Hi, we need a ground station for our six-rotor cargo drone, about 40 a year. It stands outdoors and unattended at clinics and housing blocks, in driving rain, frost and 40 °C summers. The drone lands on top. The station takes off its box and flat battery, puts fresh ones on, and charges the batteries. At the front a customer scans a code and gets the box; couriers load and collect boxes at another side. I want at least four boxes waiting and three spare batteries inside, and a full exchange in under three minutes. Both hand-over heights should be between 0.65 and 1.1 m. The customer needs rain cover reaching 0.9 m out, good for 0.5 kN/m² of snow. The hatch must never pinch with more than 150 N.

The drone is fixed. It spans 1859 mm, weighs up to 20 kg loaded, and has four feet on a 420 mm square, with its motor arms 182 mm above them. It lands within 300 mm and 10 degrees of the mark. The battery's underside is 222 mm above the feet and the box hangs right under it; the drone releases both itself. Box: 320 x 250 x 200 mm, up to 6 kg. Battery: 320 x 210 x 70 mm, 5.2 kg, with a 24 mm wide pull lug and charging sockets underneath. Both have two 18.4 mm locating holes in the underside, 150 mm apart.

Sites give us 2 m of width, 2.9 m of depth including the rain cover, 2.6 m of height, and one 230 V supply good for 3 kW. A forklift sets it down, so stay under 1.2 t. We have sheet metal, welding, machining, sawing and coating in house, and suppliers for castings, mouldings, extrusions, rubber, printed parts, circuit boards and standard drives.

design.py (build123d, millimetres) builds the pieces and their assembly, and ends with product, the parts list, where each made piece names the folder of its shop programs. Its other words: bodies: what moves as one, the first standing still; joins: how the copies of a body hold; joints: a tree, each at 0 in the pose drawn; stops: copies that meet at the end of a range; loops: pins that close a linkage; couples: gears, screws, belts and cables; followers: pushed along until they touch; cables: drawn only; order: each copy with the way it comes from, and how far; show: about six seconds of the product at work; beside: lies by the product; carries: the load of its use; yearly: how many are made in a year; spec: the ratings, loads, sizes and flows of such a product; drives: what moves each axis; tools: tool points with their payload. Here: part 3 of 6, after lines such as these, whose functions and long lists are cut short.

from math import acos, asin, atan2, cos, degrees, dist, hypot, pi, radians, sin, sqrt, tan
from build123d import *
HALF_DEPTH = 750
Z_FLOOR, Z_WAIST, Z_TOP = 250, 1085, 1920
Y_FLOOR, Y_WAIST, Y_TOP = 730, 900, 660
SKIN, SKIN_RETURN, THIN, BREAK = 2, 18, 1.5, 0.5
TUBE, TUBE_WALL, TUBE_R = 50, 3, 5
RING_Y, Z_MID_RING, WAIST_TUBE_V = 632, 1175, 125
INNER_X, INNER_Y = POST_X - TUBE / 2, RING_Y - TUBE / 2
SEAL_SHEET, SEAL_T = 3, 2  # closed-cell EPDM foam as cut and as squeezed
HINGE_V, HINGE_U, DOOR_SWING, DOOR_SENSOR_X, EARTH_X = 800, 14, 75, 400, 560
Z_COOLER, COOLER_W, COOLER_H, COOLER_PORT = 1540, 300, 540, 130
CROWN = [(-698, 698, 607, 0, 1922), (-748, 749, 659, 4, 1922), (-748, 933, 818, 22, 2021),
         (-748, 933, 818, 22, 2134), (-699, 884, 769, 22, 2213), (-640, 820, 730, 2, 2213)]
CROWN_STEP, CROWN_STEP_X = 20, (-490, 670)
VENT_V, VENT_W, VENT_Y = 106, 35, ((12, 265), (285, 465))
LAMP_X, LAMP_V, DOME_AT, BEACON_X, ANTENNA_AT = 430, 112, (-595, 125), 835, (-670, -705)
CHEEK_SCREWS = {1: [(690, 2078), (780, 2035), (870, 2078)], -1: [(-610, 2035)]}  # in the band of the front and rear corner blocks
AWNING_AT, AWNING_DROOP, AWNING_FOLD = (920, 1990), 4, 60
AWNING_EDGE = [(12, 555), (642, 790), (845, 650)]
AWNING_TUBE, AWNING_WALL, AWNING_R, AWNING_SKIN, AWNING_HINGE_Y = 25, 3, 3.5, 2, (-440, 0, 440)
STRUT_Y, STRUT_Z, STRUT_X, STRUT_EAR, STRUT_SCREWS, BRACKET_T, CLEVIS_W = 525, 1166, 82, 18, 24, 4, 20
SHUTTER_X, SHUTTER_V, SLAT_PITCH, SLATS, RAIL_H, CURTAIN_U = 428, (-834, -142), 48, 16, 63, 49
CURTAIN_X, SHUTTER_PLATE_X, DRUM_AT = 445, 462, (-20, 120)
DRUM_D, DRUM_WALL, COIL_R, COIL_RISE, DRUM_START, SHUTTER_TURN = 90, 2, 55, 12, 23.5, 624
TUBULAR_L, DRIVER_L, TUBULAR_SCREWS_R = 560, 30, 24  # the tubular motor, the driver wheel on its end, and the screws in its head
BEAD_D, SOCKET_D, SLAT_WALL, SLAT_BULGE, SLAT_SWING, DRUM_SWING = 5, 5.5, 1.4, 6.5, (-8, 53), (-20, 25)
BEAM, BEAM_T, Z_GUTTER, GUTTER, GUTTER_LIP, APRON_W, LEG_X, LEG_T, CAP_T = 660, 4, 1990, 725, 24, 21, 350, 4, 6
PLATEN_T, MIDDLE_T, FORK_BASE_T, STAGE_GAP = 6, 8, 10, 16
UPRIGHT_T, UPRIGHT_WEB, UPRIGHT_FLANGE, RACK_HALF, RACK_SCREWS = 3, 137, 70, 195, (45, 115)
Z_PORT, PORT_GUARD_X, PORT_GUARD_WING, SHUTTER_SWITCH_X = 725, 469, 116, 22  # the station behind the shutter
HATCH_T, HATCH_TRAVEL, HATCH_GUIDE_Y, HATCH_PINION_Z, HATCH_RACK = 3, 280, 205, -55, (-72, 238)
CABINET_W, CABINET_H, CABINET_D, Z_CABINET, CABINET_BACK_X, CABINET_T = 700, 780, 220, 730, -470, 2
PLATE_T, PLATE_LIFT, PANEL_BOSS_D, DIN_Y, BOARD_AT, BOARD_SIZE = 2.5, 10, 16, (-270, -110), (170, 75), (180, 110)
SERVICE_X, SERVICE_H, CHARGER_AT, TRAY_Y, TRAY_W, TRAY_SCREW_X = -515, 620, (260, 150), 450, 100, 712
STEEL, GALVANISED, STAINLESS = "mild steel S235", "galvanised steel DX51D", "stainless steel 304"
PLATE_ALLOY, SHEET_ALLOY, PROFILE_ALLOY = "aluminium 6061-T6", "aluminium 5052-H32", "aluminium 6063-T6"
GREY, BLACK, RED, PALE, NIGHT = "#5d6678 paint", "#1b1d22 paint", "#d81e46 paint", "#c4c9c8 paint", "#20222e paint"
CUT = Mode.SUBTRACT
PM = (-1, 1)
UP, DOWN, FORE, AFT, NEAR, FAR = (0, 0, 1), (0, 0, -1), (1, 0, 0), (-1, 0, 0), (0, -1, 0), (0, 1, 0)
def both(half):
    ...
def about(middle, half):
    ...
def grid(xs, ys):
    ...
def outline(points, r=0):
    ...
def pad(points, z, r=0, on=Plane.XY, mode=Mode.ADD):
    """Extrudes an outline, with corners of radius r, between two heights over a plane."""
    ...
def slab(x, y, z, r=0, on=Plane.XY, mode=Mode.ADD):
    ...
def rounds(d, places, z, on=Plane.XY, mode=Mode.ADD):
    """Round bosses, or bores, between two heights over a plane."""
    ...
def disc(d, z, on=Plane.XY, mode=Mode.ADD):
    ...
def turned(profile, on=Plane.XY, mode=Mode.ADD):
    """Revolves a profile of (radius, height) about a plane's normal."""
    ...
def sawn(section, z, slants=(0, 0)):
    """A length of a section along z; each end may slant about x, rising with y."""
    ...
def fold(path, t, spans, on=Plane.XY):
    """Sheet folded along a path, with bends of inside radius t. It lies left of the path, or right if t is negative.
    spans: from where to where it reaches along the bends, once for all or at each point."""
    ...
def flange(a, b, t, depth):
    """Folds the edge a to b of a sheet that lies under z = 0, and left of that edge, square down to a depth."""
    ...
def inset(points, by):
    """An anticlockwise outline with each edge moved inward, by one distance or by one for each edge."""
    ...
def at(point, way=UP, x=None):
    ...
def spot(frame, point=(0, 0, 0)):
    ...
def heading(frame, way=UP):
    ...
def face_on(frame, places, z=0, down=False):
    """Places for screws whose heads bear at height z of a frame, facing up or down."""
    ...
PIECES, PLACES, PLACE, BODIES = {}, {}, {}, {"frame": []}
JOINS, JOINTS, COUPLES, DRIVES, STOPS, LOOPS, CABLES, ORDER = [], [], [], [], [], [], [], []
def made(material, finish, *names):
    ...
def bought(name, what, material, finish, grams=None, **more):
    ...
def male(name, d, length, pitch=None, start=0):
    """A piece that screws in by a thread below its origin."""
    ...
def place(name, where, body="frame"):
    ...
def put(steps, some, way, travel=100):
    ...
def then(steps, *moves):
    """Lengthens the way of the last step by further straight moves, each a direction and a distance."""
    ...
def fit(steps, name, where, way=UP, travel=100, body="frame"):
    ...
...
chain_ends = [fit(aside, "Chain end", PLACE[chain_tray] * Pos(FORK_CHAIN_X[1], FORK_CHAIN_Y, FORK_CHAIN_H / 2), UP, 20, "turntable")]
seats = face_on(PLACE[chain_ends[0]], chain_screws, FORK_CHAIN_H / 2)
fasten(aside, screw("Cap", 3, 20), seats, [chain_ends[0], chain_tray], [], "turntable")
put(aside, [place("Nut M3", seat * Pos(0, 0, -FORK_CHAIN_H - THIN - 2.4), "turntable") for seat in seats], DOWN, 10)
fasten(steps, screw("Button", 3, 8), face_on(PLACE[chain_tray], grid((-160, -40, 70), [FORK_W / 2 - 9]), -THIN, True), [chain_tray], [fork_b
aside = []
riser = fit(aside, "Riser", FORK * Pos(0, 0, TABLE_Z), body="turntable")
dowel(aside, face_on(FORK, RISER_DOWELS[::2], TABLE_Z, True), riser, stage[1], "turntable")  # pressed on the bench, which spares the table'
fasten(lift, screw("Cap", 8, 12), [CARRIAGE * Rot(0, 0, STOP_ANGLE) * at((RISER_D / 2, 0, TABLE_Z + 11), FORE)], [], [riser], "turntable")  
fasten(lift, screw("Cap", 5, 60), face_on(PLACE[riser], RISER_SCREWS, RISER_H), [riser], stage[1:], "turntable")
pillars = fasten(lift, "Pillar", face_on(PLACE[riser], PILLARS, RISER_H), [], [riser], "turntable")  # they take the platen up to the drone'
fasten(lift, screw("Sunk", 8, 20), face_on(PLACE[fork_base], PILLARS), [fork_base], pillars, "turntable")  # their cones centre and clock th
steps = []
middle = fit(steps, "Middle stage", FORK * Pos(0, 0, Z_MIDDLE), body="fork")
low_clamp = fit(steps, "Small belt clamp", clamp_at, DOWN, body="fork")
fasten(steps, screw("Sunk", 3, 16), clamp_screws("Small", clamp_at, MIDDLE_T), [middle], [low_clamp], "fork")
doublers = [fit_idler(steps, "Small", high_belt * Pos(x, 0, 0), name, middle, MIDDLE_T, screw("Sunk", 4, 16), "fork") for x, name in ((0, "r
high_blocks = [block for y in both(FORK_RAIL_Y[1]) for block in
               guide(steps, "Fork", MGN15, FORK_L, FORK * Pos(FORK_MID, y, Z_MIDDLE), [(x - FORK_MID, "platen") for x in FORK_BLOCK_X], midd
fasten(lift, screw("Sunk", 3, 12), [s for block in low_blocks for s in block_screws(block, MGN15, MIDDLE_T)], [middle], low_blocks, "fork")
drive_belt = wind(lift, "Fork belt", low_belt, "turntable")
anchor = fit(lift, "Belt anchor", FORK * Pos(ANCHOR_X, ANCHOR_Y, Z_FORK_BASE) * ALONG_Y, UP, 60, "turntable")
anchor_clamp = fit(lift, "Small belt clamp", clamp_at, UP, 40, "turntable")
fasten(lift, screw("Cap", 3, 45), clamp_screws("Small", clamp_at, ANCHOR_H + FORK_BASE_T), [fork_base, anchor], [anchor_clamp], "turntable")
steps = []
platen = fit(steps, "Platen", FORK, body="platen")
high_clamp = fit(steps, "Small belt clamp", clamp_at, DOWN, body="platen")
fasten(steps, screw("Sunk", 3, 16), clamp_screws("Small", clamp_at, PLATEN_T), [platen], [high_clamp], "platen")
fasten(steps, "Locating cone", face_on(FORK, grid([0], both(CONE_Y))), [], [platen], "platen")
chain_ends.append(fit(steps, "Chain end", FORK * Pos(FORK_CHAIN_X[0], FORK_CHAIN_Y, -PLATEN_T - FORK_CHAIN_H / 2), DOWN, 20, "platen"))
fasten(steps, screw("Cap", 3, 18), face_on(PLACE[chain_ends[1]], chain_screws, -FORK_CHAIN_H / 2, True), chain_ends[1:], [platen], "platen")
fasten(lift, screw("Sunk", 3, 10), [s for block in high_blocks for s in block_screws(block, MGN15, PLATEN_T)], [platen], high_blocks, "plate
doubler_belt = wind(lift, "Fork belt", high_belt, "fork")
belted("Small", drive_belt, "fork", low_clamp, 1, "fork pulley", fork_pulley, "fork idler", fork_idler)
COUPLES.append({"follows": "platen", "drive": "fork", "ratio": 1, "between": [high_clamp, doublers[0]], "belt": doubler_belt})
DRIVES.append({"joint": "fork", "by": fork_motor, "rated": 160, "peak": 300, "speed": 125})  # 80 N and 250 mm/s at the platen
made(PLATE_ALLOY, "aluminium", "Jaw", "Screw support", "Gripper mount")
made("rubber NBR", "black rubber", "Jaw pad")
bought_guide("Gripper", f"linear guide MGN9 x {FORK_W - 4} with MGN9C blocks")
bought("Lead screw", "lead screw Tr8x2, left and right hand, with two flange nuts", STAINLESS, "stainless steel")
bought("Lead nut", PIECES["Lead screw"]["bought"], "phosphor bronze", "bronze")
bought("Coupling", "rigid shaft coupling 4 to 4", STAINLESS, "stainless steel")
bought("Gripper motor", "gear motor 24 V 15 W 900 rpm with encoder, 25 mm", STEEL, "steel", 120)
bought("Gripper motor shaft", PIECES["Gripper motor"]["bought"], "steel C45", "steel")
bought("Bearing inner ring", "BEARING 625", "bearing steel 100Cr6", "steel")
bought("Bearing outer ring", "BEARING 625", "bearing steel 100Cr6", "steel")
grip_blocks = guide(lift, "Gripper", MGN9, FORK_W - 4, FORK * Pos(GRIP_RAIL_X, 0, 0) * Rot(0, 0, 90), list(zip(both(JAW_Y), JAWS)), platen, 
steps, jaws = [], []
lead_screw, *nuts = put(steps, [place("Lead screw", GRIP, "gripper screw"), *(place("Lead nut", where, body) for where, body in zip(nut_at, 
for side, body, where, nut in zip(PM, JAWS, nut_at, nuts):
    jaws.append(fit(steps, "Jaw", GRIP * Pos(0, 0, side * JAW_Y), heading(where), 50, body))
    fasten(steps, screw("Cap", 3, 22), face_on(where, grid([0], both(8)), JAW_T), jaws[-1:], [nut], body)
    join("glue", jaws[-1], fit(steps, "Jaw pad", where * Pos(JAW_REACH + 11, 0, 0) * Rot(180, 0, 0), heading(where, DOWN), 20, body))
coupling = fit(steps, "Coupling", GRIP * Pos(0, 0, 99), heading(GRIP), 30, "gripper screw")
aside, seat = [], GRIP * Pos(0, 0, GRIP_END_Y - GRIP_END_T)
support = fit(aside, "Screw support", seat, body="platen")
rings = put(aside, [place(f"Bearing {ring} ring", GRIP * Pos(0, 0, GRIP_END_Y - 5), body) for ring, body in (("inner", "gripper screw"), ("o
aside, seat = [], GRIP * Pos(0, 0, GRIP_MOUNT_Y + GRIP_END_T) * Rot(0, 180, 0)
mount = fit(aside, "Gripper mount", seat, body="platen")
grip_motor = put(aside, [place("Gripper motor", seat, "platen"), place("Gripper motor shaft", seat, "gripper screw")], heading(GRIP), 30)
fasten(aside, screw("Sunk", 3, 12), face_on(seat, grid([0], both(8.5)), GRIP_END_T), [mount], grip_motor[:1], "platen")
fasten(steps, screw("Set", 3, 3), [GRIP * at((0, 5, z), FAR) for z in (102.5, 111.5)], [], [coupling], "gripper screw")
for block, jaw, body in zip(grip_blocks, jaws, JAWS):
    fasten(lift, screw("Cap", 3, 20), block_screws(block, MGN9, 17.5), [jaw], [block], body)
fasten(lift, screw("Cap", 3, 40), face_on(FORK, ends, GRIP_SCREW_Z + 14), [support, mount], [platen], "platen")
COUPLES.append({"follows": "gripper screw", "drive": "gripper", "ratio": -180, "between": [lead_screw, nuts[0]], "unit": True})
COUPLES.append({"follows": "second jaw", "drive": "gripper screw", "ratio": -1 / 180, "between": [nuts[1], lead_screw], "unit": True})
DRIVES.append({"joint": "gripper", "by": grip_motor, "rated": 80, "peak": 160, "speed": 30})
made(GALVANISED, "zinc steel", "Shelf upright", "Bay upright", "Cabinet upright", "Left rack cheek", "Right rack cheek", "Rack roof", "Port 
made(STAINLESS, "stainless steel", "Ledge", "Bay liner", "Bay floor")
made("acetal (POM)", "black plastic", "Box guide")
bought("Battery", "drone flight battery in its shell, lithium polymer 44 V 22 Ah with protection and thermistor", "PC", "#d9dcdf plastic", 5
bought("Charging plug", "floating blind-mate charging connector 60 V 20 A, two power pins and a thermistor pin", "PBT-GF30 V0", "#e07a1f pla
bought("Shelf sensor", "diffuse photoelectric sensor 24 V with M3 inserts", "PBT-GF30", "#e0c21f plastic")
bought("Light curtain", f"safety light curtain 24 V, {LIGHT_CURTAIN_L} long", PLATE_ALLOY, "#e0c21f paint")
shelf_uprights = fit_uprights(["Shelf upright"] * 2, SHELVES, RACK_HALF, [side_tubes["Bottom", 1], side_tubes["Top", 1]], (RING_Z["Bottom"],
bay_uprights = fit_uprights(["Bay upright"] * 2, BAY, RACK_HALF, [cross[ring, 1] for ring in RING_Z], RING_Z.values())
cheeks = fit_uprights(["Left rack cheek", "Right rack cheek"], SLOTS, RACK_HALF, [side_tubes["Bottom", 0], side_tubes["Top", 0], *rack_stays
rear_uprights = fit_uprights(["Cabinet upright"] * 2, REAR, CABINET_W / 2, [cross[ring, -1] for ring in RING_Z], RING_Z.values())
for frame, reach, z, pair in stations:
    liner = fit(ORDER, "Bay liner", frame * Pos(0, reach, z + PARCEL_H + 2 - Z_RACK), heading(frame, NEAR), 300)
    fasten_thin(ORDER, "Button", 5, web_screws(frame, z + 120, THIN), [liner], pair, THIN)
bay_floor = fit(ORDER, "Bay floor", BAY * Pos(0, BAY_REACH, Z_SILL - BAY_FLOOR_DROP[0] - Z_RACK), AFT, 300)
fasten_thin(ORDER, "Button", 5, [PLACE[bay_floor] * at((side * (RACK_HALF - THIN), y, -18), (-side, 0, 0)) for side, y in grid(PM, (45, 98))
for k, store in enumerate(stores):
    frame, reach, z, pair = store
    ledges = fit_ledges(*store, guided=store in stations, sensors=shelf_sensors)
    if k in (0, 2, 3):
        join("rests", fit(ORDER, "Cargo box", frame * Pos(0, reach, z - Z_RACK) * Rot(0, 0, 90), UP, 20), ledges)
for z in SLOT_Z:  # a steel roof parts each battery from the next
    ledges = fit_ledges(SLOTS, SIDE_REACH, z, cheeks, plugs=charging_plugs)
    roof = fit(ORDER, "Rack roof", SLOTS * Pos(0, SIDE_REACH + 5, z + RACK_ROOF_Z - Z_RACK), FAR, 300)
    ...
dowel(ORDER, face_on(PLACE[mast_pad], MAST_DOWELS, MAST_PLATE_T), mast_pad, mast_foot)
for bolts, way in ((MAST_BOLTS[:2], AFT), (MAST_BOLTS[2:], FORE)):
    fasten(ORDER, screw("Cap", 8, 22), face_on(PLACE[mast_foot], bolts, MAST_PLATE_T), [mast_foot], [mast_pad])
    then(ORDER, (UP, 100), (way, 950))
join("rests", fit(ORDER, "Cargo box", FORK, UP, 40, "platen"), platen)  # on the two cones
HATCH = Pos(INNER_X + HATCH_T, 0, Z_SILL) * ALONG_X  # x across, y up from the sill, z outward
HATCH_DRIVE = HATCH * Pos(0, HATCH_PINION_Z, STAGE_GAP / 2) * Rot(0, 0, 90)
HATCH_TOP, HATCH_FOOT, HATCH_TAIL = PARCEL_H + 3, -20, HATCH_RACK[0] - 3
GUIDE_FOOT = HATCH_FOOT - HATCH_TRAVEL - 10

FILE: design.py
def hatch_guide_section():
    low, high = STAGE_GAP - 0.3, STAGE_GAP + HATCH_T + 0.3
    return outline([(0, 0), (26, 0), (26, 22), (0, 22), (0, high), (7.5, high), (7.5, low), (0, low)])


def make_hatch_guide():
    with BuildPart() as p:
        sawn(hatch_guide_section(), both((HATCH_TOP - GUIDE_FOOT) / 2))
        screw_holes(p, "Hatch guide")
    return p.part


def make_hatch_panel():
    half, tail = HATCH_GUIDE_Y + 7, HATCH_TAIL
    with BuildPart() as p:
        pad([(-half, HATCH_FOOT), (-40, HATCH_FOOT), (-40, tail), (40, tail), (40, HATCH_FOOT), (half, HATCH_FOOT), (half, HATCH_TOP), (-half, HATCH_TOP)], (0, HATCH_T), 4)
        screw_holes(p, "Hatch panel")
    return p.part


made(GALVANISED, "zinc steel", "Hatch plate")
made("acetal (POM)", "black plastic", "Hatch guide")
made(SHEET_ALLOY, PALE, "Hatch panel")
made("foam", "black rubber", "Hatch seal")

steps, aside = [], []
hatch_plate = fit(steps, "Hatch plate", HATCH)

hatch_motor, hatch_pinion = fit_worm_drive(steps, HATCH_DRIVE, hatch_plate, HATCH_T, "hatch pinion")
fasten(steps, "Buffer", face_on(HATCH, grid(both(120), [HATCH_FOOT - HATCH_TRAVEL - 8.8])), [], [hatch_plate])
hatch_switches = fit_switches(steps, face_on(HATCH, [(32, HATCH_TAIL - 7), (60, HATCH_FOOT - HATCH_TRAVEL + 7)], -HATCH_T, True), HATCH_T + STAGE_GAP, hatch_plate)
hatch_panel = fit(aside, "Hatch panel", HATCH * Pos(0, 0, STAGE_GAP), body="hatch")
hatch_rack = fit_rack(aside, "Hatch rack", HATCH_DRIVE, (0, 25, HATCH_TOP - HATCH_PINION_Z - 12), hatch_panel, HATCH_T, "hatch")
put_group(steps, "hatch panel", aside, FORE, 40)
for side in PM:
    strip = fit(steps, "Hatch guide", HATCH * at((side * HATCH_GUIDE_Y, (HATCH_TOP + GUIDE_FOOT) / 2, 0), (0, -side, 0), (side, 0, 0)), (0, side, 0), 30)
    fasten(steps, screw("Cap", 3, 30), [PLACE[strip] * at((17, 22, z), FAR) for z in (-240, 0, 240)], [strip, *bay_uprights], [hatch_plate])
join("glue", cross["Middle", 1], fit(ORDER, "Hatch seal", at(spot(HATCH, (0, HATCH_TOP, STAGE_GAP + HATCH_T / 2)), UP, FAR), DOWN, 20))
put_group(ORDER, "hatch", steps, FORE, 100)
fasten_thin(ORDER, "Button", 5, face_on(HATCH, grid(both(RACK_HALF + UPRIGHT_FLANGE - 8), (-330, -80, 160))), [hatch_plate], bay_uprights, HATCH_T)
joint("hatch", "slide", "frame", HATCH * Pos(0, 0, STAGE_GAP), NEAR, (0, HATCH_TRAVEL))
COUPLES.append({"follows": "hatch pinion", "drive": "hatch", "ratio": degrees(1 / PINION_R), "between": [hatch_pinion, hatch_rack]})
DRIVES.append({"joint": "hatch", "by": hatch_motor, "rated": 45, "peak": 50, "speed": 100})  # limited by its driver's current

# ---------------------------------------------------------------- Roller shutter

SHUTTER = WAIST * LOW_FACET * at((0, 0, 0), FORE, DOWN)  # x inward from the skin, y up the slope, z along the drum
DRUM = SHUTTER * Pos(DRUM_AT[1], DRUM_AT[0], 0)
GUIDE_V = (SHUTTER_V[0] - 10, SHUTTER_V[1] + 32)  # they keep 16 of the bottom rail when it is right up
WOUND = DRUM * Rot(0, 0, -DRUM_START)
PLATE_SHEET, LOCK_T, DRUM_PLUG = 3, 2.5, DRUM_D - 2 * DRUM_WALL - 0.8


def curtain(turn):
    """The hinges of the curtain, from the drum down to the bottom rail, when the drum has turned so far."""
    centre, mouth, turn = (DRUM_AT[1], DRUM_AT[0]), (CURTAIN_U, GUIDE_V[1] + SLAT_PITCH * 0.7), turn + DRUM_START
    path = []
    for k in range(4000):
        r, angle = COIL_R + COIL_RISE * k / 720, radians(180 - turn + k / 2)
        path.append((centre[0] + r * cos(angle), centre[1] + r * sin(angle)))
        if 180 - turn + k / 2 >= degrees(atan2(mouth[1] - centre[1], mouth[0] - centre[0]) + asin(r / dist(mouth, centre))) + 270:
            break
    path += [mouth, (CURTAIN_U, -2000)]
    hinges = [path[0]]
    for a, b in zip(path, path[1:]):
        while dist(hinges[-1], b) >= SLAT_PITCH and len(hinges) < SLATS + 2:
            run, off = [(q - p) / dist(a, b) for p, q in zip(a, b)], [h - p for h, p in zip(hinges[-1], a)]
            along = off[0] * run[0] + off[1] * run[1]
            s = along + sqrt(SLAT_PITCH**2 - off[0] ** 2 - off[1] ** 2 + along**2)
            hinges.append((a[0] + run[0] * s, a[1] + run[1] * s))
    return [(a, degrees(atan2(b[0] - a[0], a[1] - b[1]))) for a, b in zip(hinges, hinges[1:])]


def shutter_pose(turn):
    """The drum's angle with the bend that each hinge of the curtain then has."""
    tilts = [-turn] + [now[1] - shut[1] for now, shut in zip(curtain(turn), curtain(0))]
    return {"shutter": turn, **{f"slat {k + 1}": round((b - a + 180) % 360 - 180, 2) for k, (a, b) in enumerate(zip(tilts, tilts[1:]))}}


def socket(x, y):
    with Locations((x, y)):
        Circle(SOCKET_D / 2 + SLAT_WALL)
        Circle(SOCKET_D / 2, mode=CUT)
        Polygon((0, 0), (-5.5, -4.3), (0, -7), (5.5, -4.3), align=None, mode=CUT)


def lens(half, outer, inner, middle):
    """A lens between two arcs that bulge outward from a chord."""
    ends = (0, middle - half), (0, middle + half)
    return Face(Wire([Edge.make_three_point_arc(ends[0], (-outer, middle), ends[1]), Edge.make_three_point_arc(ends[1], (-inner, middle), ends[0])]))


def slat_hollow(tight=0):
    side = [(-2, 11), (-3.4, 11), (-4.6, 5.5), (-5.1, 0)]
    return outline(inset([(x, -SLAT_PITCH / 2 + y) for x, y in side + [(x, -y) for x, y in side[-2::-1]]], -tight))


def slat_section():
    with BuildSketch(mode=Mode.PRIVATE) as section:
        add(lens(SLAT_PITCH / 2 + 1.5, SLAT_BULGE, 0.5, -SLAT_PITCH / 2))
        Circle(BEAD_D / 2)
        socket(0, -SLAT_PITCH)
        add(slat_hollow(), mode=CUT)
    return section.sketch


def make_slat():
    with BuildPart() as p:
        extrude(slat_section(), amount=CURTAIN_X, both=True)
    return p.part


def bottom_rail_section():
    with BuildSketch(mode=Mode.PRIVATE) as section:
        Polygon((0.4, 0), (-0.9, 0), (-3, -6), (-6, -11), (-6, -RAIL_H), (4, -RAIL_H), (4, -14), (-1.2, -6.5), align=None)
        Circle(BEAD_D / 2)
        Polygon((-4.5, -15), (-4.5, 6 - RAIL_H), (2.5, 6 - RAIL_H), (2.5, -15), align=None, mode=CUT)
        with Locations((-1, -RAIL_H)):
            Rectangle(4, 8, mode=CUT)
    return section.sketch


def make_bottom_rail():
    with BuildPart() as p:
        extrude(bottom_rail_section(), amount=CURTAIN_X, both=True)
    return p.part


def make_rail_seal():
    with BuildPart() as p:
        pad([(-3, 4), (-3, 0), (-5, 0), (-4, -36), (2, -36), (3, 0), (1, 0), (1, 4)], both(CURTAIN_X))
    return p.part


def make_shutter_magnet():
    with BuildPart() as p:
        slab(both(12), both(18), (0, 7), 2)
    return p.part


def make_end_lock(end):
    """Plugs into a slat and covers the end of its socket, so that the next slat can't wander."""
    with BuildPart() as p:
        with BuildSketch():
            with Locations((0, -SLAT_PITCH)):
                Circle(4)
            add(lens(SLAT_PITCH / 2 - 3, SLAT_BULGE - 0.5, -0.5, -SLAT_PITCH / 2 - 3))
        extrude(amount=end * LOCK_T)
        extrude(slat_hollow(0.025), amount=15, dir=(0, 0, -end))  # a barbed tongue, drawn plain
    return p.part


def drum_section():
    with BuildSketch(mode=Mode.PRIVATE) as section:
        Circle(DRUM_D / 2)
        Polygon((-DRUM_D / 2 + 1, 3), (-DRUM_D / 2 + 1, 5.5), (-COIL_R, 4), (-COIL_R, 1.5), align=None)
        Circle(DRUM_D / 2 - DRUM_WALL, mode=CUT)
        with Locations((DRUM_D / 2 - DRUM_WALL - 1, 0)):
            Rectangle(4, 4)  # key for the motor's driver
        socket(-COIL_R, 0)
    return section.sketch


def make_drum():
    with BuildPart() as p:
        extrude(drum_section(), amount=CURTAIN_X, both=True)
        screw_holes(p, "Drum")
    return p.part


def make_drum_cap():
    r, end = DRUM_PLUG / 2, SHUTTER_PLATE_X + PLATE_SHEET + 22 - CURTAIN_X
    with BuildPart() as p:
        turned([(0, -40), (r - 1, -40), (r, -39), (r, 0), (r + 1.5, 0), (r + 1.5, 3), (10, 3), (10, 12), (6, 12), (6, end), (0, end)])
        disc(2 * r - 18, (-40, -6), mode=CUT)
        slab((r - 3, r + 1), both(2.2), (-40, 0), mode=CUT)
        screw_holes(p, "Drum cap")
    return p.part


def make_tubular_motor():
    with BuildPart() as p:
        turned([(0, 0), (32, 0), (32, 12), (22.5, 12), *[(r, TUBULAR_L - back) for r, back in ((22.5, 0), (6.05, 0), (6.05, 9.95), (12.05, 9.95), (12.05, 25.05), (0, 25.05))]])
        screw_holes(p, "Tubular motor")
    return p.part


def make_motor_driver():
    r, mouth, wheel, end = DRUM_PLUG / 2, SHUTTER_PLATE_X - CURTAIN_X, TUBULAR_L + 0.5, TUBULAR_L + DRIVER_L
    with BuildPart() as p:  # driver wheel and crown ring as one
        turned([(0, TUBULAR_L - 25), (12, TUBULAR_L - 25), (12, TUBULAR_L - 10), (6, TUBULAR_L - 10), (6, wheel), (23, wheel), (23, 60), (22.55, 60), (22.55, mouth - 3),
                (r + 1.5, mouth - 3), (r + 1.5, mouth), (r, mouth), (r, 45), (24, 45), (24, wheel), (r, wheel), (r, end - 1), (r - 1, end), (0, end)])
        slab((r - 3, r + 1), both(2.2), (mouth, end), mode=CUT)
        screw_holes(p, "Motor driver")
    return p.part


def shutter_guide_section():
    with BuildSketch(mode=Mode.PRIVATE) as section:
        Polygon((-10, 0), (9, 0), (9, 34), (6.5, 34), (6.5, 13), (-8, 13), (-8, 34), (-10, 34), align=None)
        with Locations((-0.5, 8.2)):
            Rectangle(14, 5, mode=CUT)
    return section.sketch


def make_shutter_guide():
    with BuildPart() as p:
        extrude(shutter_guide_section(), amount=(GUIDE_V[1] - GUIDE_V[0]) / 2, both=True)
        screw_holes(p, "Shutter guide")
    return p.part


def shutter_plate(name, hand):
    """An end plate, drawn in the side view from the waist, with tabs for the floor and the middle tube."""
    side = lambda frame, u, v: tuple(spot(frame, (0, v, -u))[1:])
    foot = Z_FLOOR - Z_WAIST + 2 * PLATE_SHEET
    toe, heel = (Y_WAIST - Y_FLOOR + 12, foot), (Y_WAIST - RING_Y - TUBE / 2 - 4, foot)
    top = [side(UP_FACET, u, WAIST_TUBE_V - TUBE / 2 - 2 * PLATE_SHEET) for u in (52, 10)]
    edge = [toe, heel, side(LOW_FACET, 72, -700), side(LOW_FACET, 90, -190), side(LOW_FACET, 168, -90), side(LOW_FACET, 168, 15), side(LOW_FACET, 115, 55), *top, side(LOW_FACET, 8, -5)]
    with BuildPart() as p:
        pad(edge, (-PLATE_SHEET, 0))
        flange(toe, heel, PLATE_SHEET, 62)
        flange(*top, PLATE_SHEET, 62)
        rounds(16, [side(LOW_FACET, DRUM_AT[1], DRUM_AT[0])], (-PLATE_SHEET, 0), mode=CUT)
        if hand > 0:
            mirror(about=Plane.XY, mode=Mode.REPLACE)
        screw_holes(p, name)
    return p.part


def make_motor_end_plate():
    return shutter_plate("Motor end plate", -1)


def make_bearing_end_plate():
    return shutter_plate("Bearing end plate", 1)


# Slats, bottom rail, drum and guides are the stock profiles of one roller shutter system, sawn to length
made(PROFILE_ALLOY, PALE, "Slat", "Bottom rail")
made(PROFILE_ALLOY, "aluminium", "Drum")
made(PROFILE_ALLOY, "#3a4150 paint", "Shutter guide")
made(GALVANISED, "zinc steel", "Motor end plate", "Bearing end plate")
for hand in ("Left", "Right"):
    bought(f"{hand} end lock", f"roller shutter end lock for a 48 slat, {hand.lower()}", "PA6", "black plastic")
bought("Rail seal", "roller shutter bottom seal with safety edge and radio transmitter", "rubber EPDM", "black rubber")
bought("Shutter switch", "coded magnetic safety switch 24 V, 15 mm range", "PBT-GF30", "#e0c21f plastic")
bought("Shutter magnet", "coded magnet in a plastic case", "PBT-GF30", "#e0c21f plastic")
bought("Drum cap", "roller shutter shaft cap 86 with a 12 pin", "PA6-GF30", "black plastic")
bought("Tubular motor", "tubular motor 230 V 40 N m 12 rpm with brake and limit switches, 45 mm", STEEL, "#2a5fa8 paint", 2500)
bought("Motor driver", PIECES["Tubular motor"]["bought"], "PA6-GF30", "black plastic")

steps, slats, shut = [], [], curtain(0)
drum = fit(steps, "Drum", WOUND, body="shutter")
seat = DRUM * Pos(0, 0, -SHUTTER_PLATE_X)
tubular = put(steps, [place("Tubular motor", seat), place("Motor driver", seat * Rot(0, 0, -DRUM_START), "shutter")], AFT, TUBULAR_L + DRIVER_L + 10)
drum_cap = fit(steps, "Drum cap", WOUND * Pos(0, 0, CURTAIN_X), FORE, 60, "shutter")
fasten(steps, screw("Button", 4, 10), [WOUND * at((0, DRUM_D / 2, z), FAR) for z in (TUBULAR_L + DRIVER_L / 2 - SHUTTER_PLATE_X, CURTAIN_X - 20)], [drum], [tubular[1], drum_cap], "shutter")
for k, ((u, v), tilt) in enumerate(shut):
    where, body = SHUTTER * Pos(u, v, 0) * Rot(0, 0, tilt), f"slat {k + 1}"
    slats.append(fit(steps, "Slat" if k < SLATS else "Bottom rail", where, FORE, 2 * CURTAIN_X + 10, body))
    if k:
        joint(body, "hinge", f"slat {k}", where, UP, [round(limit - tilt + shut[k - 1][1], 1) for limit in SLAT_SWING], limp=True)
    else:
        joint(body, "hinge", "shutter", where, UP, DRUM_SWING, limp=True)
join("press", slats[-1], fit(steps, "Rail seal", PLACE[slats[-1]] * Pos(0, -RAIL_H, 0), FORE, 2 * CURTAIN_X + 10, f"slat {SLATS + 1}"))  # a hollow seal with a barbed foot, drawn solid
magnet_at = PLACE[slats[-1]] * Pos(4, 21 - RAIL_H, SHUTTER_SWITCH_X) * ALONG_X
join("glue", slats[-1], fit(steps, "Shutter magnet", magnet_at, heading(magnet_at), 20, f"slat {SLATS + 1}"))
for end, hand in zip(PM, ("Left", "Right")):
    for k, slat in enumerate(slats[:-1]):
        join("press", slat, fit(steps, f"{hand} end lock", PLACE[slat] * Pos(0, 0, end * (CURTAIN_X + 0.3)), (end, 0, 0), 25, f"slat {k + 1}"))
end_plates = []
for end, name in zip(PM, ("Motor end plate", "Bearing end plate")):
    track = fit(steps, "Shutter guide", SHUTTER * at((CURTAIN_U, sum(GUIDE_V) / 2, end * SHUTTER_PLATE_X), (0, end, 0), FORE), (end, 0, 0), 50)
    end_plates.append(fit(steps, name, WAIST * Pos(end * SHUTTER_PLATE_X, 0, 0) * ALONG_X, (end, 0, 0), 50))
    fasten(steps, screw("Button", 5, 8), [PLACE[track] * at((0, -PLATE_SHEET, z), NEAR) for z in (-280, 0, 280)], end_plates[-1:], [track])
fasten(steps, screw("Button", 5, 12), face_on(seat, grid(both(TUBULAR_SCREWS_R), [0]) + grid([0], both(TUBULAR_SCREWS_R)), -PLATE_SHEET, True), end_plates[:1], tubular[:1])
seat = DRUM * Pos(0, 0, SHUTTER_PLATE_X + PLATE_SHEET)
fasten(steps, screw("Set", 3, 3), [seat * at((0, 9, 15.5), FAR)], [], [fit_bearing(steps, seat, end_plates[1], "shutter")], "shutter")
shutter_switch = fit(ORDER, "Shutter switch", Pos(SHUTTER_SWITCH_X, -RING_Y - 2, Z_FLOOR + TUBE) * Rot(0, 0, -90), UP, 20)
fasten(ORDER, screw("Cap", 3, 16), face_on(PLACE[shutter_switch], grid((0, 14), [0]), 12), [shutter_switch], [side_tubes["Bottom", 0]])
port_guard = fit(ORDER, "Port guard", at((0, -RING_Y - TUBE / 2, 0), FAR, AFT), NEAR, 100)
then(ORDER, (DOWN, 30), (NEAR, 300))
seats = grid((-400, -60, 240, 400), [RING_Z["Bottom"]]) + grid((-400, -200, 390), [Z_MID_RING - 15])
fasten_thin(ORDER, "Button", 5, [at((x, -RING_Y - TUBE / 2 - SKIN, z), NEAR) for x, z in seats], [port_guard], [side_tubes["Bottom", 0], *rack_stays], SKIN)
put_group(ORDER, "shutter", steps, NEAR, 300)
tabs = [end * (SHUTTER_PLATE_X + x) for end in PM for x in (24, 50)]
fasten(ORDER, screw("Button", 6, 10), face_on(Pos(0, 0, Z_FLOOR), grid(tabs, [-690]), PLATE_SHEET), end_plates, [floor, side_channels[0]])
fasten_thin(ORDER, "Button", 6, [WAIST * UP_FACET * at((x, WAIST_TUBE_V - TUBE / 2 - PLATE_SHEET, -31), NEAR) for x in tabs], end_plates, [side_tubes["Middle", 0]], PLATE_SHEET)
joint("shutter", "hinge", "frame", DRUM, DOWN, (0, SHUTTER_TURN))  # winds up 700 of curtain at 80 mm/s
DRIVES.append({"joint": "shutter", "by": tubular, "rated": 40, "peak": 48, "speed": 72, "brake": True})  # the curtain asks 4.4 N m as it hangs in its guides, and 33 as one stiff arm

# ---------------------------------------------------------------- Control cabinet, chargers and cooler

CABINET = at((CABINET_BACK_X, 0, Z_CABINET), AFT, NEAR)  # y up, z toward the rear
PANEL = CABINET * Pos(0, 0, CABINET_T + PLATE_LIFT + PLATE_T)

SERVICE = at((SERVICE_X, 0, Z_COOLER), AFT, NEAR)
CABINET_LIP, DIN_L, DIN_H, BOARD_LIFT, BOARD_T = 30, 600, 7.5, 12, 1.6
BOARD_HOLES = grid((0, *both(BOARD_SIZE[0] / 2 - 5)), both(BOARD_SIZE[1] / 2 - 5))
ENTRY_X, ENTRY_Z, ENTRY_WAYS, ENTRY_PITCH, DUCT_X = 250, 28, 12, 12, 244
COOLER_D = HALF_DEPTH + SERVICE_X - PLATE_T  # its back is sealed to the louvres, so that its hot air stays outside
# Gear on 35 mm rail: what it is, colour, grams, rail, place, width, height, depth
DIN_GEAR = {
    "Terminal row": ("terminal blocks 4 mm2 with earth terminals, clip for 35 mm rail", "#8d9096", 200, 0, -240, 80, 56, 46),
    "Mains filter": ("mains filter 230 V 20 A, clip for 35 mm rail", "#b9bcc2", 380, 0, -170, 36, 84, 70),
    "Surge arrester": ("surge arrester 275 V 20 kA, clip for 35 mm rail", "#e8e8e4", 220, 0, -128, 36, 90, 66),
    "Leakage breaker": ("residual current circuit breaker 230 V 20 A 30 mA, clip for 35 mm rail", "#e8e8e4", 240, 0, -86, 36, 84, 72),
    "Branch breakers": ("five circuit breakers 230 V 6 to 16 A, clip for 35 mm rail", "#e8e8e4", 560, 0, -15, 90, 84, 72),
    "Motor contactor": ("four-pole contactor 230 V AC or 24 V DC 12 A with 24 V coil and mirror contact, clip for 35 mm rail", "#d5d6d2", 380, 0, 58, 45, 78, 92),
    "Shutter relays": ("two interlocked relays 230 V 6 A with 24 V coils, clip for 35 mm rail", "#3f6fb5", 110, 0, 100, 32, 80, 66),
    "Drive contactor": ("contactor 48 V DC 40 A with 24 V coil and mirror contact, clip for 35 mm rail", "#d5d6d2", 420, 0, 142, 45, 78, 92),
    "Drive breakers": ("three circuit breakers 60 V DC 10 to 16 A, clip for 35 mm rail", "#e8e8e4", 360, 0, 195, 54, 84, 72),
    "Safety relay": ("configurable two-channel safety relay 24 V with six inputs and two outputs, clip for 35 mm rail", "#e0c21f", 300, 0, 248, 45, 100, 112),
    "Edge receiver": ("radio receiver 24 V for a safety edge, clip for 35 mm rail", "#e0c21f", 90, 0, 284, 18, 84, 66),
    "Drive supply": ("power supply 230 V to 48 V 20 A 960 W, clip for 35 mm rail", "#b9bcc2", 2470, 1, -220, 110, 125, 140),
    "Control supply": ("power supply 230 V to 24 V 10 A 240 W, clip for 35 mm rail", "#b9bcc2", 1000, 1, -110, 63, 125, 114),
    "Backup module": ("24 V DC UPS module with charger and fuse, clip for 35 mm rail", "#3f6fb5", 550, 1, -25, 55, 125, 100),
    "Computer": ("fanless industrial computer 24 V 15 W with CAN motion controller, clip for 35 mm rail", "#2b2d33", 1300, 1, 105, 110, 130, 70),
    "Router": ("5G router 24 V 6 W, clip for 35 mm rail", "#2b2d33", 480, 1, 230, 45, 120, 95)}
# Gear on screwed feet: what it is, colour, grams, width, height, depth
FOOTED_GEAR = {
    "Lift driver": ("servo driver 48 V 30 A peak with CAN, 24 V logic supply, brake output and safe torque off", "#2b2d33", 700, 45, 140, 98),
    "Servo driver": ("servo driver 48 V 10 A peak with CAN, 24 V logic supply and safe torque off", "#2b2d33", 420, 34, 118, 80),
    "Stepper driver": ("closed-loop stepper driver 48 V 6 A with CAN and 24 V logic supply", "#1f4f3a", 290, 34, 118, 76),
    "Brake chopper": ("shunt regulator for 48 V, opens at 54 V, with its resistor 10 ohm 100 W", "#b9bcc2", 650, 60, 140, 70),
    "Backup battery": ("sealed lead battery 24 V 7 Ah in a holder with fuse", "#2b2d33", 5400, 200, 110, 100),
    "Charger": ("battery charger 230 V to 50 V 10 A 500 W with fan, its current set to 5 A", "#b9bcc2", 2900, 120, 240, 65)}
DRIVER_Y, CHOPPER_X, BREATHER_AT, COVER_EARTH_AT = 240, -280, (0, 150), (-280, -345)
DRIVERS = [("Lift driver", -210), ("Servo driver", -140), ("Servo driver", -60), ("Stepper driver", 20), ("Stepper driver", 100)]


def make_cabinet_body():
    half = CABINET_W / 2
    with BuildPart() as p:
        fold([(CABINET_LIP - half, CABINET_D), (-half, CABINET_D), (-half, 0), (half, 0), (half, CABINET_D), (half - CABINET_LIP, CABINET_D)], CABINET_T, both(CABINET_H / 2), Plane.XZ)
        screw_holes(p, "Cabinet body")
    return p.part


def make_cabinet_end():
    with BuildPart() as p:
        slab(both(CABINET_W / 2), (0, CABINET_D), (0, CABINET_T), 4)
        for x in both(ENTRY_X):
            slab(about(x, ENTRY_WAYS * ENTRY_PITCH / 2 + 2), about(ENTRY_Z, 9), (0, CABINET_T), 4, mode=CUT)
        rounds(DRAIN_D, [BREATHER_AT], (0, CABINET_T), mode=CUT)
        screw_holes(p, "Cabinet end")
    return p.part


def make_breather():
    with BuildPart() as p:
        turned([(6, -6), (9, -6), (10.5, -1), (DRAIN_D / 2, 0), (DRAIN_D / 2, CABINET_T), (15, CABINET_T), (15, 10), (0, 12), (0, 8), (6, 8)])
    return p.part


def make_cable_entry():
    with BuildPart() as p:
        slab(both(ENTRY_WAYS * ENTRY_PITCH / 2 + 18), both(17), (0, 8), 6)
        rounds(10.4, grid([(k - (ENTRY_WAYS - 1) / 2) * ENTRY_PITCH for k in range(ENTRY_WAYS)], [0]), (0, 8), mode=CUT)
        screw_holes(p, "Cable entry")
    return p.part


def make_cabinet_seal():
    with BuildPart() as p:
        slab(both(CABINET_W / 2 - 20), both(CABINET_H / 2 + CABINET_T), (0, SEAL_SHEET), 6)
        slab(both(CABINET_W / 2 - CABINET_LIP), both(CABINET_H / 2 - 8), (0, SEAL_SHEET), 4, mode=CUT)
    return p.part


def make_cabinet_cover():
    with BuildPart() as p:
        slab(both(CABINET_W / 2 - 3), both(CABINET_H / 2 + CABINET_T), (0, CABINET_T), 6)
        rounds(5, [COVER_EARTH_AT], (0, CABINET_T), mode=CUT)
        screw_holes(p, "Cabinet cover")
    return p.part


def make_panel_boss():
    return tapped_boss("Panel boss", PANEL_BOSS_D, PLATE_LIFT)


def make_mounting_plate():
    with BuildPart() as p:
        slab(both(CABINET_W / 2 - CABINET_LIP - 5), both(CABINET_H / 2 - 35), (-PLATE_T, 0), 6)
        rounds(4.2, [(BOARD_AT[0] + x, BOARD_AT[1] + y) for x, y in BOARD_HOLES], (-PLATE_T, 0), mode=CUT)
        screw_holes(p, "Mounting plate")
    return p.part


def make_din_rail():
    side = [(12.5, 1), (12.5, DIN_H), (17.5, DIN_H), (17.5, DIN_H - 1), (13.5, DIN_H - 1), (13.5, 0)]  # EN 60715 TH35
    with BuildPart() as p:
        pad(side + [(-y, z) for y, z in side[::-1]], both(DIN_L / 2), on=Plane.YZ)
        screw_holes(p, "DIN rail")
    return p.part


def make_din_gear(name):
    wide, high, deep = DIN_GEAR[name][5:]
    with BuildPart() as p:
        if deep > 92 or wide > 100:
            slab(both(wide / 2), both(high / 2), (-4, deep), 2)
        else:
            side = [(high / 2, -4), (high / 2, deep * 0.65), (22, deep * 0.65), (22, deep)]
            pad(side + [(-y, z) for y, z in side[::-1]], both(wide / 2), on=Plane.YZ)
        slab(both(wide), both(17.5), (-4, 0), mode=CUT)
        for side in PM:
            slab(both(wide / 2 - 3), (side * 16.5, side * 18), (-3, -1))
    return p.part


def make_footed_gear(name):
    wide, high, deep = FOOTED_GEAR[name][3:]
    with BuildPart() as p:
        slab(both(wide / 2), both(high / 2 + 16), (0, 2), 3)
        slab(both(wide / 2), both(high / 2), (2, deep))
        for k in range(4):
            slab(both(wide / 2 - 5), about((k - 3) * high / 9, 2), (deep - 2, deep), mode=CUT)
        screw_holes(p, name)
    return p.part


def make_standoff():
    return make_ring(3, 4.2, (0, BOARD_LIFT))


def make_io_board():
    with BuildPart() as p:
        with BuildSketch():
            Rectangle(*BOARD_SIZE)
            with Locations(BOARD_HOLES):
                Circle(1.6, mode=CUT)
        extrude(amount=BOARD_T)
    return p.part


def make_service_panel():
    half = CABINET_W / 2
    with BuildPart() as p:
        fold([(-half, 125), (-half, 0), (half, 0), (half, 125)], PLATE_T, both(SERVICE_H / 2), Plane.XZ)
        rounds(170, grid([0], both(COOLER_PORT)), (0, PLATE_T), mode=CUT)  # air to and from the cooler
        screw_holes(p, "Service panel")
    return p.part


def cooler_ports(z):
    """Outside air comes in by the lower port and leaves by the upper."""
    for y in both(COOLER_PORT):
        slab(both(COOLER_W / 2 - 18), about(y, COOLER_PORT - 12), z, 6, mode=CUT)


def make_cooler():
    with BuildPart() as p:
        slab(both(COOLER_W / 2), both(COOLER_H / 2 + 22), (0, 3), 4)
        slab(both(COOLER_W / 2), both(COOLER_H / 2), (3, COOLER_D), 8)
        rounds(160, grid([0], both(COOLER_PORT)), (0, 12), mode=CUT)
        cooler_ports((COOLER_D - 6, COOLER_D))
        screw_holes(p, "Cooler")
    return p.part


def make_cooler_seal():
    with BuildPart() as p:
        slab(both(COOLER_W / 2 - 5), both(COOLER_H / 2 - 5), (0, SEAL_SHEET), 8)
        cooler_ports((0, SEAL_SHEET))
    return p.part


def make_cable_duct():
    half = ENTRY_WAYS * ENTRY_PITCH / 2 + 6
    with BuildPart() as p:
        fold([(-half - 20, 0), (-half, 0), (-half, 32), (half, 32), (half, 0), (half + 20, 0)], THIN, both(200), Plane.XZ)
        screw_holes(p, "Cable duct")
    return p.part


def make_mains_gland():
    with BuildPart() as p:
        disc(20, (-8, 0))
        hexagon(24, (0, 16))
        turned([(0, 16), (11, 16), (9, 24), (0, 24)])
        disc(10.2, (-8, 24), mode=CUT)
    return p.part


made("steel DC01", "#c8cbc8 paint", "Cabinet body", "Cabinet end", "Cabinet cover", "Panel boss")
PIECES["Panel boss"]["material"] = STEEL
made(GALVANISED, "zinc steel", "Mounting plate", "Service panel", "Cable duct")
made("foam", "black rubber", "Cabinet seal", "Cooler seal")
made("FR4", "green", "IO board")
bought("Cable entry", "cable entry plate IP66 with twelve membrane grommets and strain relief", "TPE", "black plastic")
bought("Breather", f"snap-in filter vent IP55 for a {DRAIN_D} hole", "PA6", "black plastic")
bought("Earth stud", "STUD M5x10", STEEL, "zinc steel")
bought("DIN rail", f"top-hat rail 35 x 7.5 x {DIN_L}", STEEL, "zinc steel")
bought("Standoff", "STANDOFF M3x12", STEEL, "zinc steel")
bought("Mains gland", "cable gland M20x1.5", "PA6", "black plastic")
male("Mains gland", 20, 8, 1.5)
bought("Cooler", "enclosure air conditioner 230 V 450 W with fans, heater, thermostat and condensate evaporator", "steel DC01", "#c8cbc8 paint", 24000)
for name, (what, colour, grams, *_) in {**DIN_GEAR, **FOOTED_GEAR}.items():
    bought(name, what, "PC V0", f"{colour} plastic", grams)


def fit_earth_stud(steps, sheet, outside):
    """A stud pressed into a masked spot of a sheet, with the nut for its lug."""
    stud = fit(steps, "Earth stud", outside * Rot(180, 0, 0), heading(outside), 20)
    join("press", sheet, stud)
    fit(steps, "Nut M5", PLACE[stud] * Pos(0, 0, SKIN), heading(outside, DOWN), 15)
    return stud


def fit_footed(steps, name, frame, plate):
    gear, (wide, high) = fit(steps, name, frame, heading(frame), 40), FOOTED_GEAR[name][3:5]
    fasten_thin(steps, "Button", 4, face_on(frame, grid(both(wide / 2 - 15) if wide > 150 else [0], both(high / 2 + 9)), 2), [gear], [plate], 2)
    return gear


steps, aside = [], []
cabinet = fit(steps, "Cabinet body", CABINET)
bosses = grid(both(CABINET_W / 2 - 50), both(CABINET_H / 2 - 50))
panel_bosses = [fit(steps, "Panel boss", CABINET * Pos(x, y, CABINET_T), AFT, 30) for x, y in bosses]
cabinet_ends = [fit(steps, "Cabinet end", CABINET * at((0, side * CABINET_H / 2, 0), (0, side, 0), (-side, 0, 0)), (0, 0, side), 30) for side in PM]
join("weld", cabinet, panel_bosses + cabinet_ends)
for end in cabinet_ends:
    join("snap", end, fit(steps, "Breather", PLACE[end] * Pos(*BREATHER_AT, 0), heading(PLACE[end]), 20))  # airs the backup battery
    for x in both(ENTRY_X):
        entry = fit(steps, "Cable entry", PLACE[end] * Pos(x, ENTRY_Z, CABINET_T), heading(PLACE[end]), 20)
        fasten_thin(steps, "Button", 4, face_on(PLACE[entry], grid(both(ENTRY_WAYS * ENTRY_PITCH / 2 + 11), [0]), 8), [entry], [end], 8)
panel = fit(aside, "Mounting plate", PANEL)
board_at = PANEL * Pos(*BOARD_AT, BOARD_LIFT - PLATE_T)
standoffs = put(aside, [place("Standoff", board_at * Pos(x, y, -BOARD_LIFT)) for x, y in BOARD_HOLES], FORE, 20)
join("press", panel, standoffs)
board = fit(aside, "IO board", board_at, AFT, 30)
fasten(aside, screw("Cap", 3, 8), face_on(board_at, BOARD_HOLES, BOARD_T), [], [])
din_rails = [fit(aside, "DIN rail", PANEL * Pos(0, y, 0), AFT, 20) for y in DIN_Y]
for rail in din_rails:
    fasten_thin(aside, "Button", 4, face_on(PLACE[rail], grid((-285, 0, 285), [0]), 1), [rail], [panel], 1)
for name, (_, _, _, row, x, *_) in DIN_GEAR.items():
    join("snap", din_rails[row], fit(aside, name, PANEL * Pos(x, DIN_Y[row], DIN_H), AFT, 30))
for name, x in DRIVERS:
    fit_footed(aside, name, PANEL * Pos(x, DRIVER_Y, 0), panel)
fit_footed(aside, "Brake chopper", PANEL * Pos(CHOPPER_X, DRIVER_Y, 0), panel)
fit_footed(aside, "Backup battery", PANEL * Pos(-170, BOARD_AT[1] - 10, 0), panel)
put_group(steps, "panel", aside, AFT, 230)
fasten(steps, screw("Cap", 6, 10), face_on(PANEL, bosses), [panel], panel_bosses)
put_group(ORDER, "cabinet", steps, AFT, 320)
for side in PM:
    fasten_thin(ORDER, "Button", 6, [CABINET * at((side * (CABINET_W / 2 - CABINET_T), y, 180), (-side, 0, 0)) for y in (-350, 0, 330)], [cabinet], rear_uprights, CABINET_T)
    then(ORDER, (heading(CABINET, (-side, 0, 0)), 25))
join("glue", cabinet, fit(ORDER, "Cabinet seal", CABINET * Pos(0, 0, CABINET_D), AFT, 70))
steps = []
cover = fit(steps, "Cabinet cover", CABINET * Pos(0, 0, CABINET_D + SEAL_T))
cover_earth = fit_earth_stud(steps, cover, PLACE[cover] * Pos(*COVER_EARTH_AT, CABINET_T))
put_group(ORDER, "cabinet cover", steps, AFT, 70)
fasten_thin(ORDER, "Button", 4, face_on(PLACE[cover], grid(both(CABINET_W / 2 - 15), (-370, 0, 370)), CABINET_T), [cover], [cabinet], CABINET_T + SEAL_T)
service = fit(ORDER, "Service panel", SERVICE, AFT, 260)
fasten_thin(ORDER, "Button", 6, [SERVICE * at((side * (CABINET_W / 2 - PLATE_T), y, 100), (-side, 0, 0)) for side, y in grid(PM, (-280, 0, 280))], [service], rear_uprights, PLATE_T)

for x in both(DUCT_X):
    duct = fit(ORDER, "Cable duct", SERVICE * Pos(x, 0, 0) * Rot(0, 180, 0), FORE, 40)
    fasten_thin(ORDER, "Button", 4, face_on(PLACE[duct], grid(both(ENTRY_WAYS * ENTRY_PITCH / 2 + 16), both(180)), THIN), [duct], [service], THIN)
cooler = fit(ORDER, "Cooler", SERVICE * Pos(0, 0, PLATE_T), AFT, 250)
fasten_thin(ORDER, "Button", 6, face_on(PLACE[cooler], grid(both(120), both(COOLER_H / 2 + 12)), 3), [cooler], [service], 3)
join("glue", cooler, fit(ORDER, "Cooler seal", PLACE[cooler] * Pos(0, 0, COOLER_D), AFT, 20))
for x, y in grid(both(CHARGER_AT[0]), both(CHARGER_AT[1])):
    fit_footed(ORDER, "Charger", SERVICE * Pos(x, y, PLATE_T), service)
fasten(ORDER, "Mains gland", [at((*INLET_AT, Z_UNDER), DOWN)], [], [floor])
# Earth screws, on spots that are masked from the powder: the floor, both ends of the frame, and the frame beside each door
floor_earth, = fasten(ORDER, screw("Button", 4, 8), [Pos(*EARTH_AT, Z_FLOOR)], [], [floor])
frame_earths = fasten_thin(ORDER, "Button", 4, [side * at((-INNER_X, 500, RING_Z["Bottom"]), FORE) for side in SIDES], [], [cross["Bottom", end] for end in PM], 0)
lintel_earths = []
for k, side in enumerate(SIDES):
    lintel_earths += fasten_thin(ORDER, "Button", 4, [side * at((EARTH_X - 90, -RING_Y, Z_TOP - TUBE), DOWN)], [], [side_tubes["Top", k]], 0)
    then(ORDER, (DOWN, 100), (heading(side, NEAR), 300))

# ---------------------------------------------------------------- Crown


def facet(a, b, along, turn):
    """The outer face of the crown between two folds: x along them, y from a to b, z outward."""
    up = (Vector(*b) - Vector(*a)).normalized()
    return turn * at(a, Vector(*along).cross(up), along) * Pos(0, 0, SKIN)


Z_CROWN = CROWN[0][4]
CROWN_AT = Pos(0, 0, Z_CROWN)
FOLDS = [(back, front, y, corner, z - Z_CROWN) for back, front, y, corner, z in CROWN]
SET_BACK = [(y - CROWN_STEP * (k in (2, 3)), z) for k, (_, _, y, _, z) in enumerate(FOLDS)]
EAVE = facet(*[(front, 0, z) for _, front, _, _, z in FOLDS[1:3]], FAR, Pos())
SIDE_EAVE = facet(*[(0, y, z) for y, z in SET_BACK[1:3]], AFT, Pos())
SHOULDER = facet(*[(0, -y, z) for _, _, y, _, z in FOLDS[3:5]], FORE, Pos())
FASCIA_X = sum(CROWN_STEP_X) / 2
VENTS = [(side * a, side * b) for side in PM for a, b in VENT_Y]


def end_fascia(end):
    fold([(level[end > 0], level[4]) for level in FOLDS], -end * SKIN, [both(y - corner) for _, _, y, corner, _ in FOLDS], Plane.XZ)


def make_front_fascia():
    with BuildPart() as p:
        end_fascia(1)
        for y in VENTS:
            slab(y, about(VENT_V, VENT_W / 2), (-SKIN - 1, 1), 3, Plane(EAVE), CUT)
        rounds(16, [DOME_AT], (-SKIN - 1, 1), Plane(EAVE), CUT)
        screw_holes(p, "Front fascia")
    return p.part


def make_rear_fascia():
    with BuildPart() as p:
        end_fascia(-1)
        screw_holes(p, "Rear fascia")
    return p.part


def make_side_fascia():
    with BuildPart() as p:
        fold(SET_BACK, -SKIN, both(CROWN_STEP_X[1] - FASCIA_X), Plane.YZ)
        rounds(34, grid(both(LAMP_X), [LAMP_V]), (-SKIN - 1, 1), Plane(SIDE_EAVE), CUT)
        screw_holes(p, "Side fascia")
    return p.part


def cheek(name, end, side):
    spans = [(CROWN_STEP_X[1], front - corner) if end > 0 else (back + corner, CROWN_STEP_X[0]) for back, front, _, corner, _ in FOLDS]
    with BuildPart() as p:
        fold([(side * y, z) for _, _, y, _, z in FOLDS], -side * SKIN, spans, Plane.YZ)
        if end > 0 > side:
            rounds(16, [(BEACON_X, 46)], (-SKIN - 1, 1), Plane(SHOULDER), CUT)
        screw_holes(p, name)
    return p.part


def corner_strip(end, side):
    out, along = Vector(end, side, 0).normalized(), Vector(side, -end, 0).normalized()
    edges = [(Vector(level[end > 0], side * (level[2] - level[3]), 0), Vector(level[end > 0] - end * level[3], side * level[2], 0), level[4]) for level in FOLDS[1:]]
    with BuildPart() as p:
        fold([(a.dot(out), z) for a, _, z in edges], -SKIN, [tuple(sorted((a.dot(along), b.dot(along)))) for a, b, _ in edges], Plane((0, 0, 0), out, along))
    return p.part


def make_front_left_cheek():
    return cheek("Front left cheek", 1, -1)


def make_front_right_cheek():
    return cheek("Front right cheek", 1, 1)


def make_rear_left_cheek():
    return cheek("Rear left cheek", -1, -1)


def make_rear_right_cheek():
    return cheek("Rear right cheek", -1, 1)


def make_front_left_corner():
    return corner_strip(1, -1)


def make_front_right_corner():
    return corner_strip(1, 1)


def make_rear_left_corner():
    return corner_strip(-1, -1)


def make_rear_right_corner():
    return corner_strip(-1, 1)


def make_crown_rib():
    outer = [(y, z) for _, _, y, _, z in FOLDS[1:5]]
    with BuildPart() as p:
        pad(inset(outer + [(740, outer[3][1]), (760, outer[2][1]), (760, outer[1][1] + 10), (GUTTER + 3, Z_GUTTER - Z_CROWN - 3), (outer[0][0], 28)], 0.1), (0, SKIN), 3)
    return p.part


def make_eave_rib():
    """Takes the thrust of an awning hinge from the eave into the band above it."""
    eave, low, high = (Vector(level[1], level[4]) for level in FOLDS[1:4])
    start = low + (eave - low) * 0.32
    with BuildPart() as p:
        pad(inset([tuple(point)[:2] for point in (start, low, high, high - Vector(12, 0), start + Vector(0, 20))], 0.1), both(SKIN / 2), 3)
    return p.part


def make_vent_screen():
    with BuildPart() as p:
        slab(both(VENT_Y[1][1] + 15), both(VENT_W / 2 + 12), (-4, 0), 3)
    return p.part


def make_downlight():
    with BuildPart() as p:
        turned([(0, -20), (15, -20), (15, -5), (17.4, -SKIN), (16.9, -SKIN), (16.9, 0), (23, 0), (22, 2.5), (16, 3), (0, 3.5)])
    return p.part


def make_dome_housing():
    with BuildPart() as p:
        turned([(0, 0), (52, 0), (53, 6), (52, 20), (43, 72), (42, 73), (42, 82), (37, 82), (37, 74), (0, 74)])
        screw_holes(p, "Dome housing")
    return p.part


def make_dome(r, neck):
    with BuildPart() as p:
        with BuildSketch(Plane.XZ):
            with BuildLine():
                Polyline((0, neck + r), (0, 0), (r, 0), (r, neck))
                CenterArc((0, neck), r, 0, 90)
            make_face()
        revolve(axis=Axis.Z)
    return p.part


def make_beacon_base():
    with BuildPart() as p:
        turned([(0, 0), (46, 0), (52, 6), (52, 22), (46, 30), (0, 30)])
        screw_holes(p, "Beacon base")
    return p.part


def make_antenna():
    with BuildPart() as p:
        turned([(0, -12), (6, -12), (6, 0), (19, 0), (19, 108), (16, 114), (0, 115)])
    return p.part


def make_deck_camera():
    with BuildPart() as p:
        with BuildSketch(Plane.XZ):
            with BuildLine():
                Polyline((0, 74), (0, -12), (6, -12), (6, 0), (13, 0), (13, 4), (46, 6), (46, 28))
                CenterArc((0, 28), 46, 0, 90)
            make_face()
        revolve(axis=Axis.Z)
        rounds(26, [(0, 28)], (-46, -41), Plane.XZ, CUT)  # lens, toward the deck
    return p.part


def make_wind_sensor():
    with BuildPart() as p:
        turned([(0, -12), (6, -12), (6, 0), (13, 0), (13, 45), (35, 58), (35, 78), (0, 78)])
        rounds(6, grid(both(20), both(20)), (78, 98))
        turned([(0, 98), (35, 98), (35, 104), (0, 112)])
    return p.part


def make_smoke_detector():
    with BuildPart() as p:
        turned([(0, 0), (48, 0), (48, 18), (34, 38), (0, 42)])
        screw_holes(p, "Smoke detector")
    return p.part


def make_cable_tray():
    with BuildPart() as p:
        fold([(-TRAY_W / 2, 15), (-TRAY_W / 2, 0), (TRAY_W / 2, 0), (TRAY_W / 2, 15)], THIN, both(TRAY_SCREW_X + 9), Plane.YZ)
        screw_holes(p, "Cable tray")
    return p.part


made(GALVANISED, "zinc steel", "Cable tray")
CHEEKS = {(end, side): f"{'Front' if end > 0 else 'Rear'} {'right' if side > 0 else 'left'}" for end, side in grid(PM, PM)}
made(GALVANISED, GREY, "Front fascia", "Rear fascia", "Side fascia", "Crown rib", "Eave rib", *[f"{name} {part}" for name in CHEEKS.values() for part in ("cheek", "corner")])
bought("Smoke detector", "smoke and heat detector 24 V with relay contact", "ABS V0", "#eeeeee plastic", 140)
bought("Vent screen", "insect screen with filter mat", "PA6", "#15161a plastic")
bought("Downlight", "LED downlight 24 V 2 W with spring clip", "PC", "#d8d8d8 plastic")
bought("Dome housing", "dome camera 24 V 4 W with loudspeaker", "aluminium A380", "#eeeeee paint", 520)
bought("Dome glass", PIECES["Dome housing"]["bought"], "PC", "#30323c plastic")
bought("Beacon base", "LED warning beacon 24 V 3 W", "ABS", "#2b2d3a plastic", 150)
bought("Beacon lens", PIECES["Beacon base"]["bought"], "PC", "#f07a18 plastic", 60)
bought("Antenna", "5G and GNSS stub antenna on an M12 stud", "ASA", "#27303c plastic")
bought("Deck camera", "turret camera 24 V 4 W on an M12 stud", "ASA", "#eeeeee plastic", 340)
bought("Wind sensor", "ultrasonic wind sensor 24 V 1 W on an M12 stud", "ASA", "#27303c plastic", 230)
for name in ("Antenna", "Deck camera", "Wind sensor"):
    male(name, 12, 12, 0.75)

# TIG welded corner to corner in a fixture, and dressed
crown = []
fascia = {end: fit(crown, name, CROWN_AT, (end, 0, 0)) for end, name in zip(PM, ("Rear fascia", "Front fascia"))}
side_fascias = {side: fit(crown, "Side fascia", CROWN_AT * Pos(FASCIA_X, 0, 0) * Rot(0, 0, 90 - 90 * side), (0, side, 0)) for side in PM}
crown_cheeks = {}

for (end, side), name in CHEEKS.items():
    rib = fit(crown, "Crown rib", CROWN_AT * Pos(CROWN_STEP_X[end > 0] + end * SKIN / 2, 0, 0) * Rot(0, 0, 90 - 90 * side) * ALONG_X * Pos(0, 0, -SKIN / 2), (0, side, 0))
    strip = fit(crown, f"{name} corner", CROWN_AT, (0, side, 0))
    crown_cheeks[end, side] = fit(crown, f"{name} cheek", CROWN_AT, (0, side, 0))
    join("weld", rib, [side_fascias[side], crown_cheeks[end, side]])
    join("weld", strip, [fascia[end], crown_cheeks[end, side]])
    join("weld", crown_cheeks[end, side], side_fascias[side])
join("weld", fascia[1], [fit(crown, "Eave rib", CROWN_AT * Pos(0, y, 0) * ALONG_Y, AFT, 200) for y in AWNING_HINGE_Y])
for (end, side), sheet in crown_cheeks.items():
    fasten_thin(crown, "Button", 4, [at((x, side * (CROWN[2][2] + SKIN), z), (0, side, 0)) for x, z in CHEEK_SCREWS[end]], [], [sheet], 0)
eave = CROWN_AT * EAVE
join("glue", fascia[1], fit(crown, "Vent screen", eave * Pos(0, VENT_V, -SKIN), heading(eave, DOWN), 20))
lamps = []
for sheet in side_fascias.values():
    for x in both(LAMP_X):
        seat = PLACE[sheet] * SIDE_EAVE * Pos(x, LAMP_V, 0)
        lamps.append(fit(crown, "Downlight", seat, heading(seat), 40))
        join("snap", sheet, lamps[-1])
dome_at, beacon_at = eave * Pos(*DOME_AT, 0), CROWN_AT * SHOULDER * Pos(BEACON_X, 46, 0)
for seat, sheet, base, glass, z in ((dome_at, fascia[1], "Dome housing", "Dome glass", 74), (beacon_at, crown_cheeks[1, -1], "Beacon base", "Beacon lens", 30)):
    unit = put(crown, [place(base, seat), place(glass, seat * Pos(0, 0, z))], heading(seat), 30)
    fasten(crown, screw("Button", 4, 10), face_on(seat, grid(both(25), [0]), -SKIN, True), [sheet], unit[:1])
    then(crown, ((-1, 1, -0.3 * (base == "Beacon base")), 60))
antenna_at = Pos(*ANTENNA_AT, CROWN[-1][4] + SKIN)
fasten(crown, "Antenna", [antenna_at], [], [fascia[-1]])

# ---------------------------------------------------------------- Awning

AWNING = Pos(AWNING_AT[0], 0, AWNING_AT[1]) * Rot(0, AWNING_DROOP, 0)
AWNING_RIM = [(x, -y) for x, y in AWNING_EDGE] + AWNING_EDGE[::-1]
AWNING_HALF, AWNING_RIB_Y = AWNING_TUBE / 2 + AWNING_SKIN, STRUT_Y - 2
HINGE_SEAT = spot((CROWN_AT * EAVE).inverse() * AWNING)[1:]  # the hinge pin, up the eave and out from it
RIB_ENDS = (AWNING_EDGE[0][0] + AWNING_TUBE, AWNING_EDGE[2][0] - AWNING_TUBE)
STRUT_TOP, STRUT_FOOT = spot(AWNING, (STRUT_X, 0, -AWNING_HALF - STRUT_EAR)), [HALF_DEPTH + STRUT_EAR, 0, STRUT_Z]
STRUT_L = dist(STRUT_TOP, STRUT_FOOT)
STRUT_STROKE = STRUT_L - dist(spot(AWNING * Rot(0, AWNING_FOLD, 0), (STRUT_X, 0, -AWNING_HALF - STRUT_EAR)), STRUT_FOOT)


def rim_edge(k):
    """Start, direction and length of an edge of the awning, along the middle of its tube, with the mitre at each end."""
    middle = [Vector(*point) for point in inset(AWNING_RIM, AWNING_TUBE / 2)]
    runs = [middle[(j + 1) % 6] - middle[j % 6] for j in (k - 1, k, k + 1)]
    return middle[k], runs[1].normalized(), runs[1].length, (runs[0].get_angle(runs[1]) / 2, -runs[1].get_angle(runs[2]) / 2)
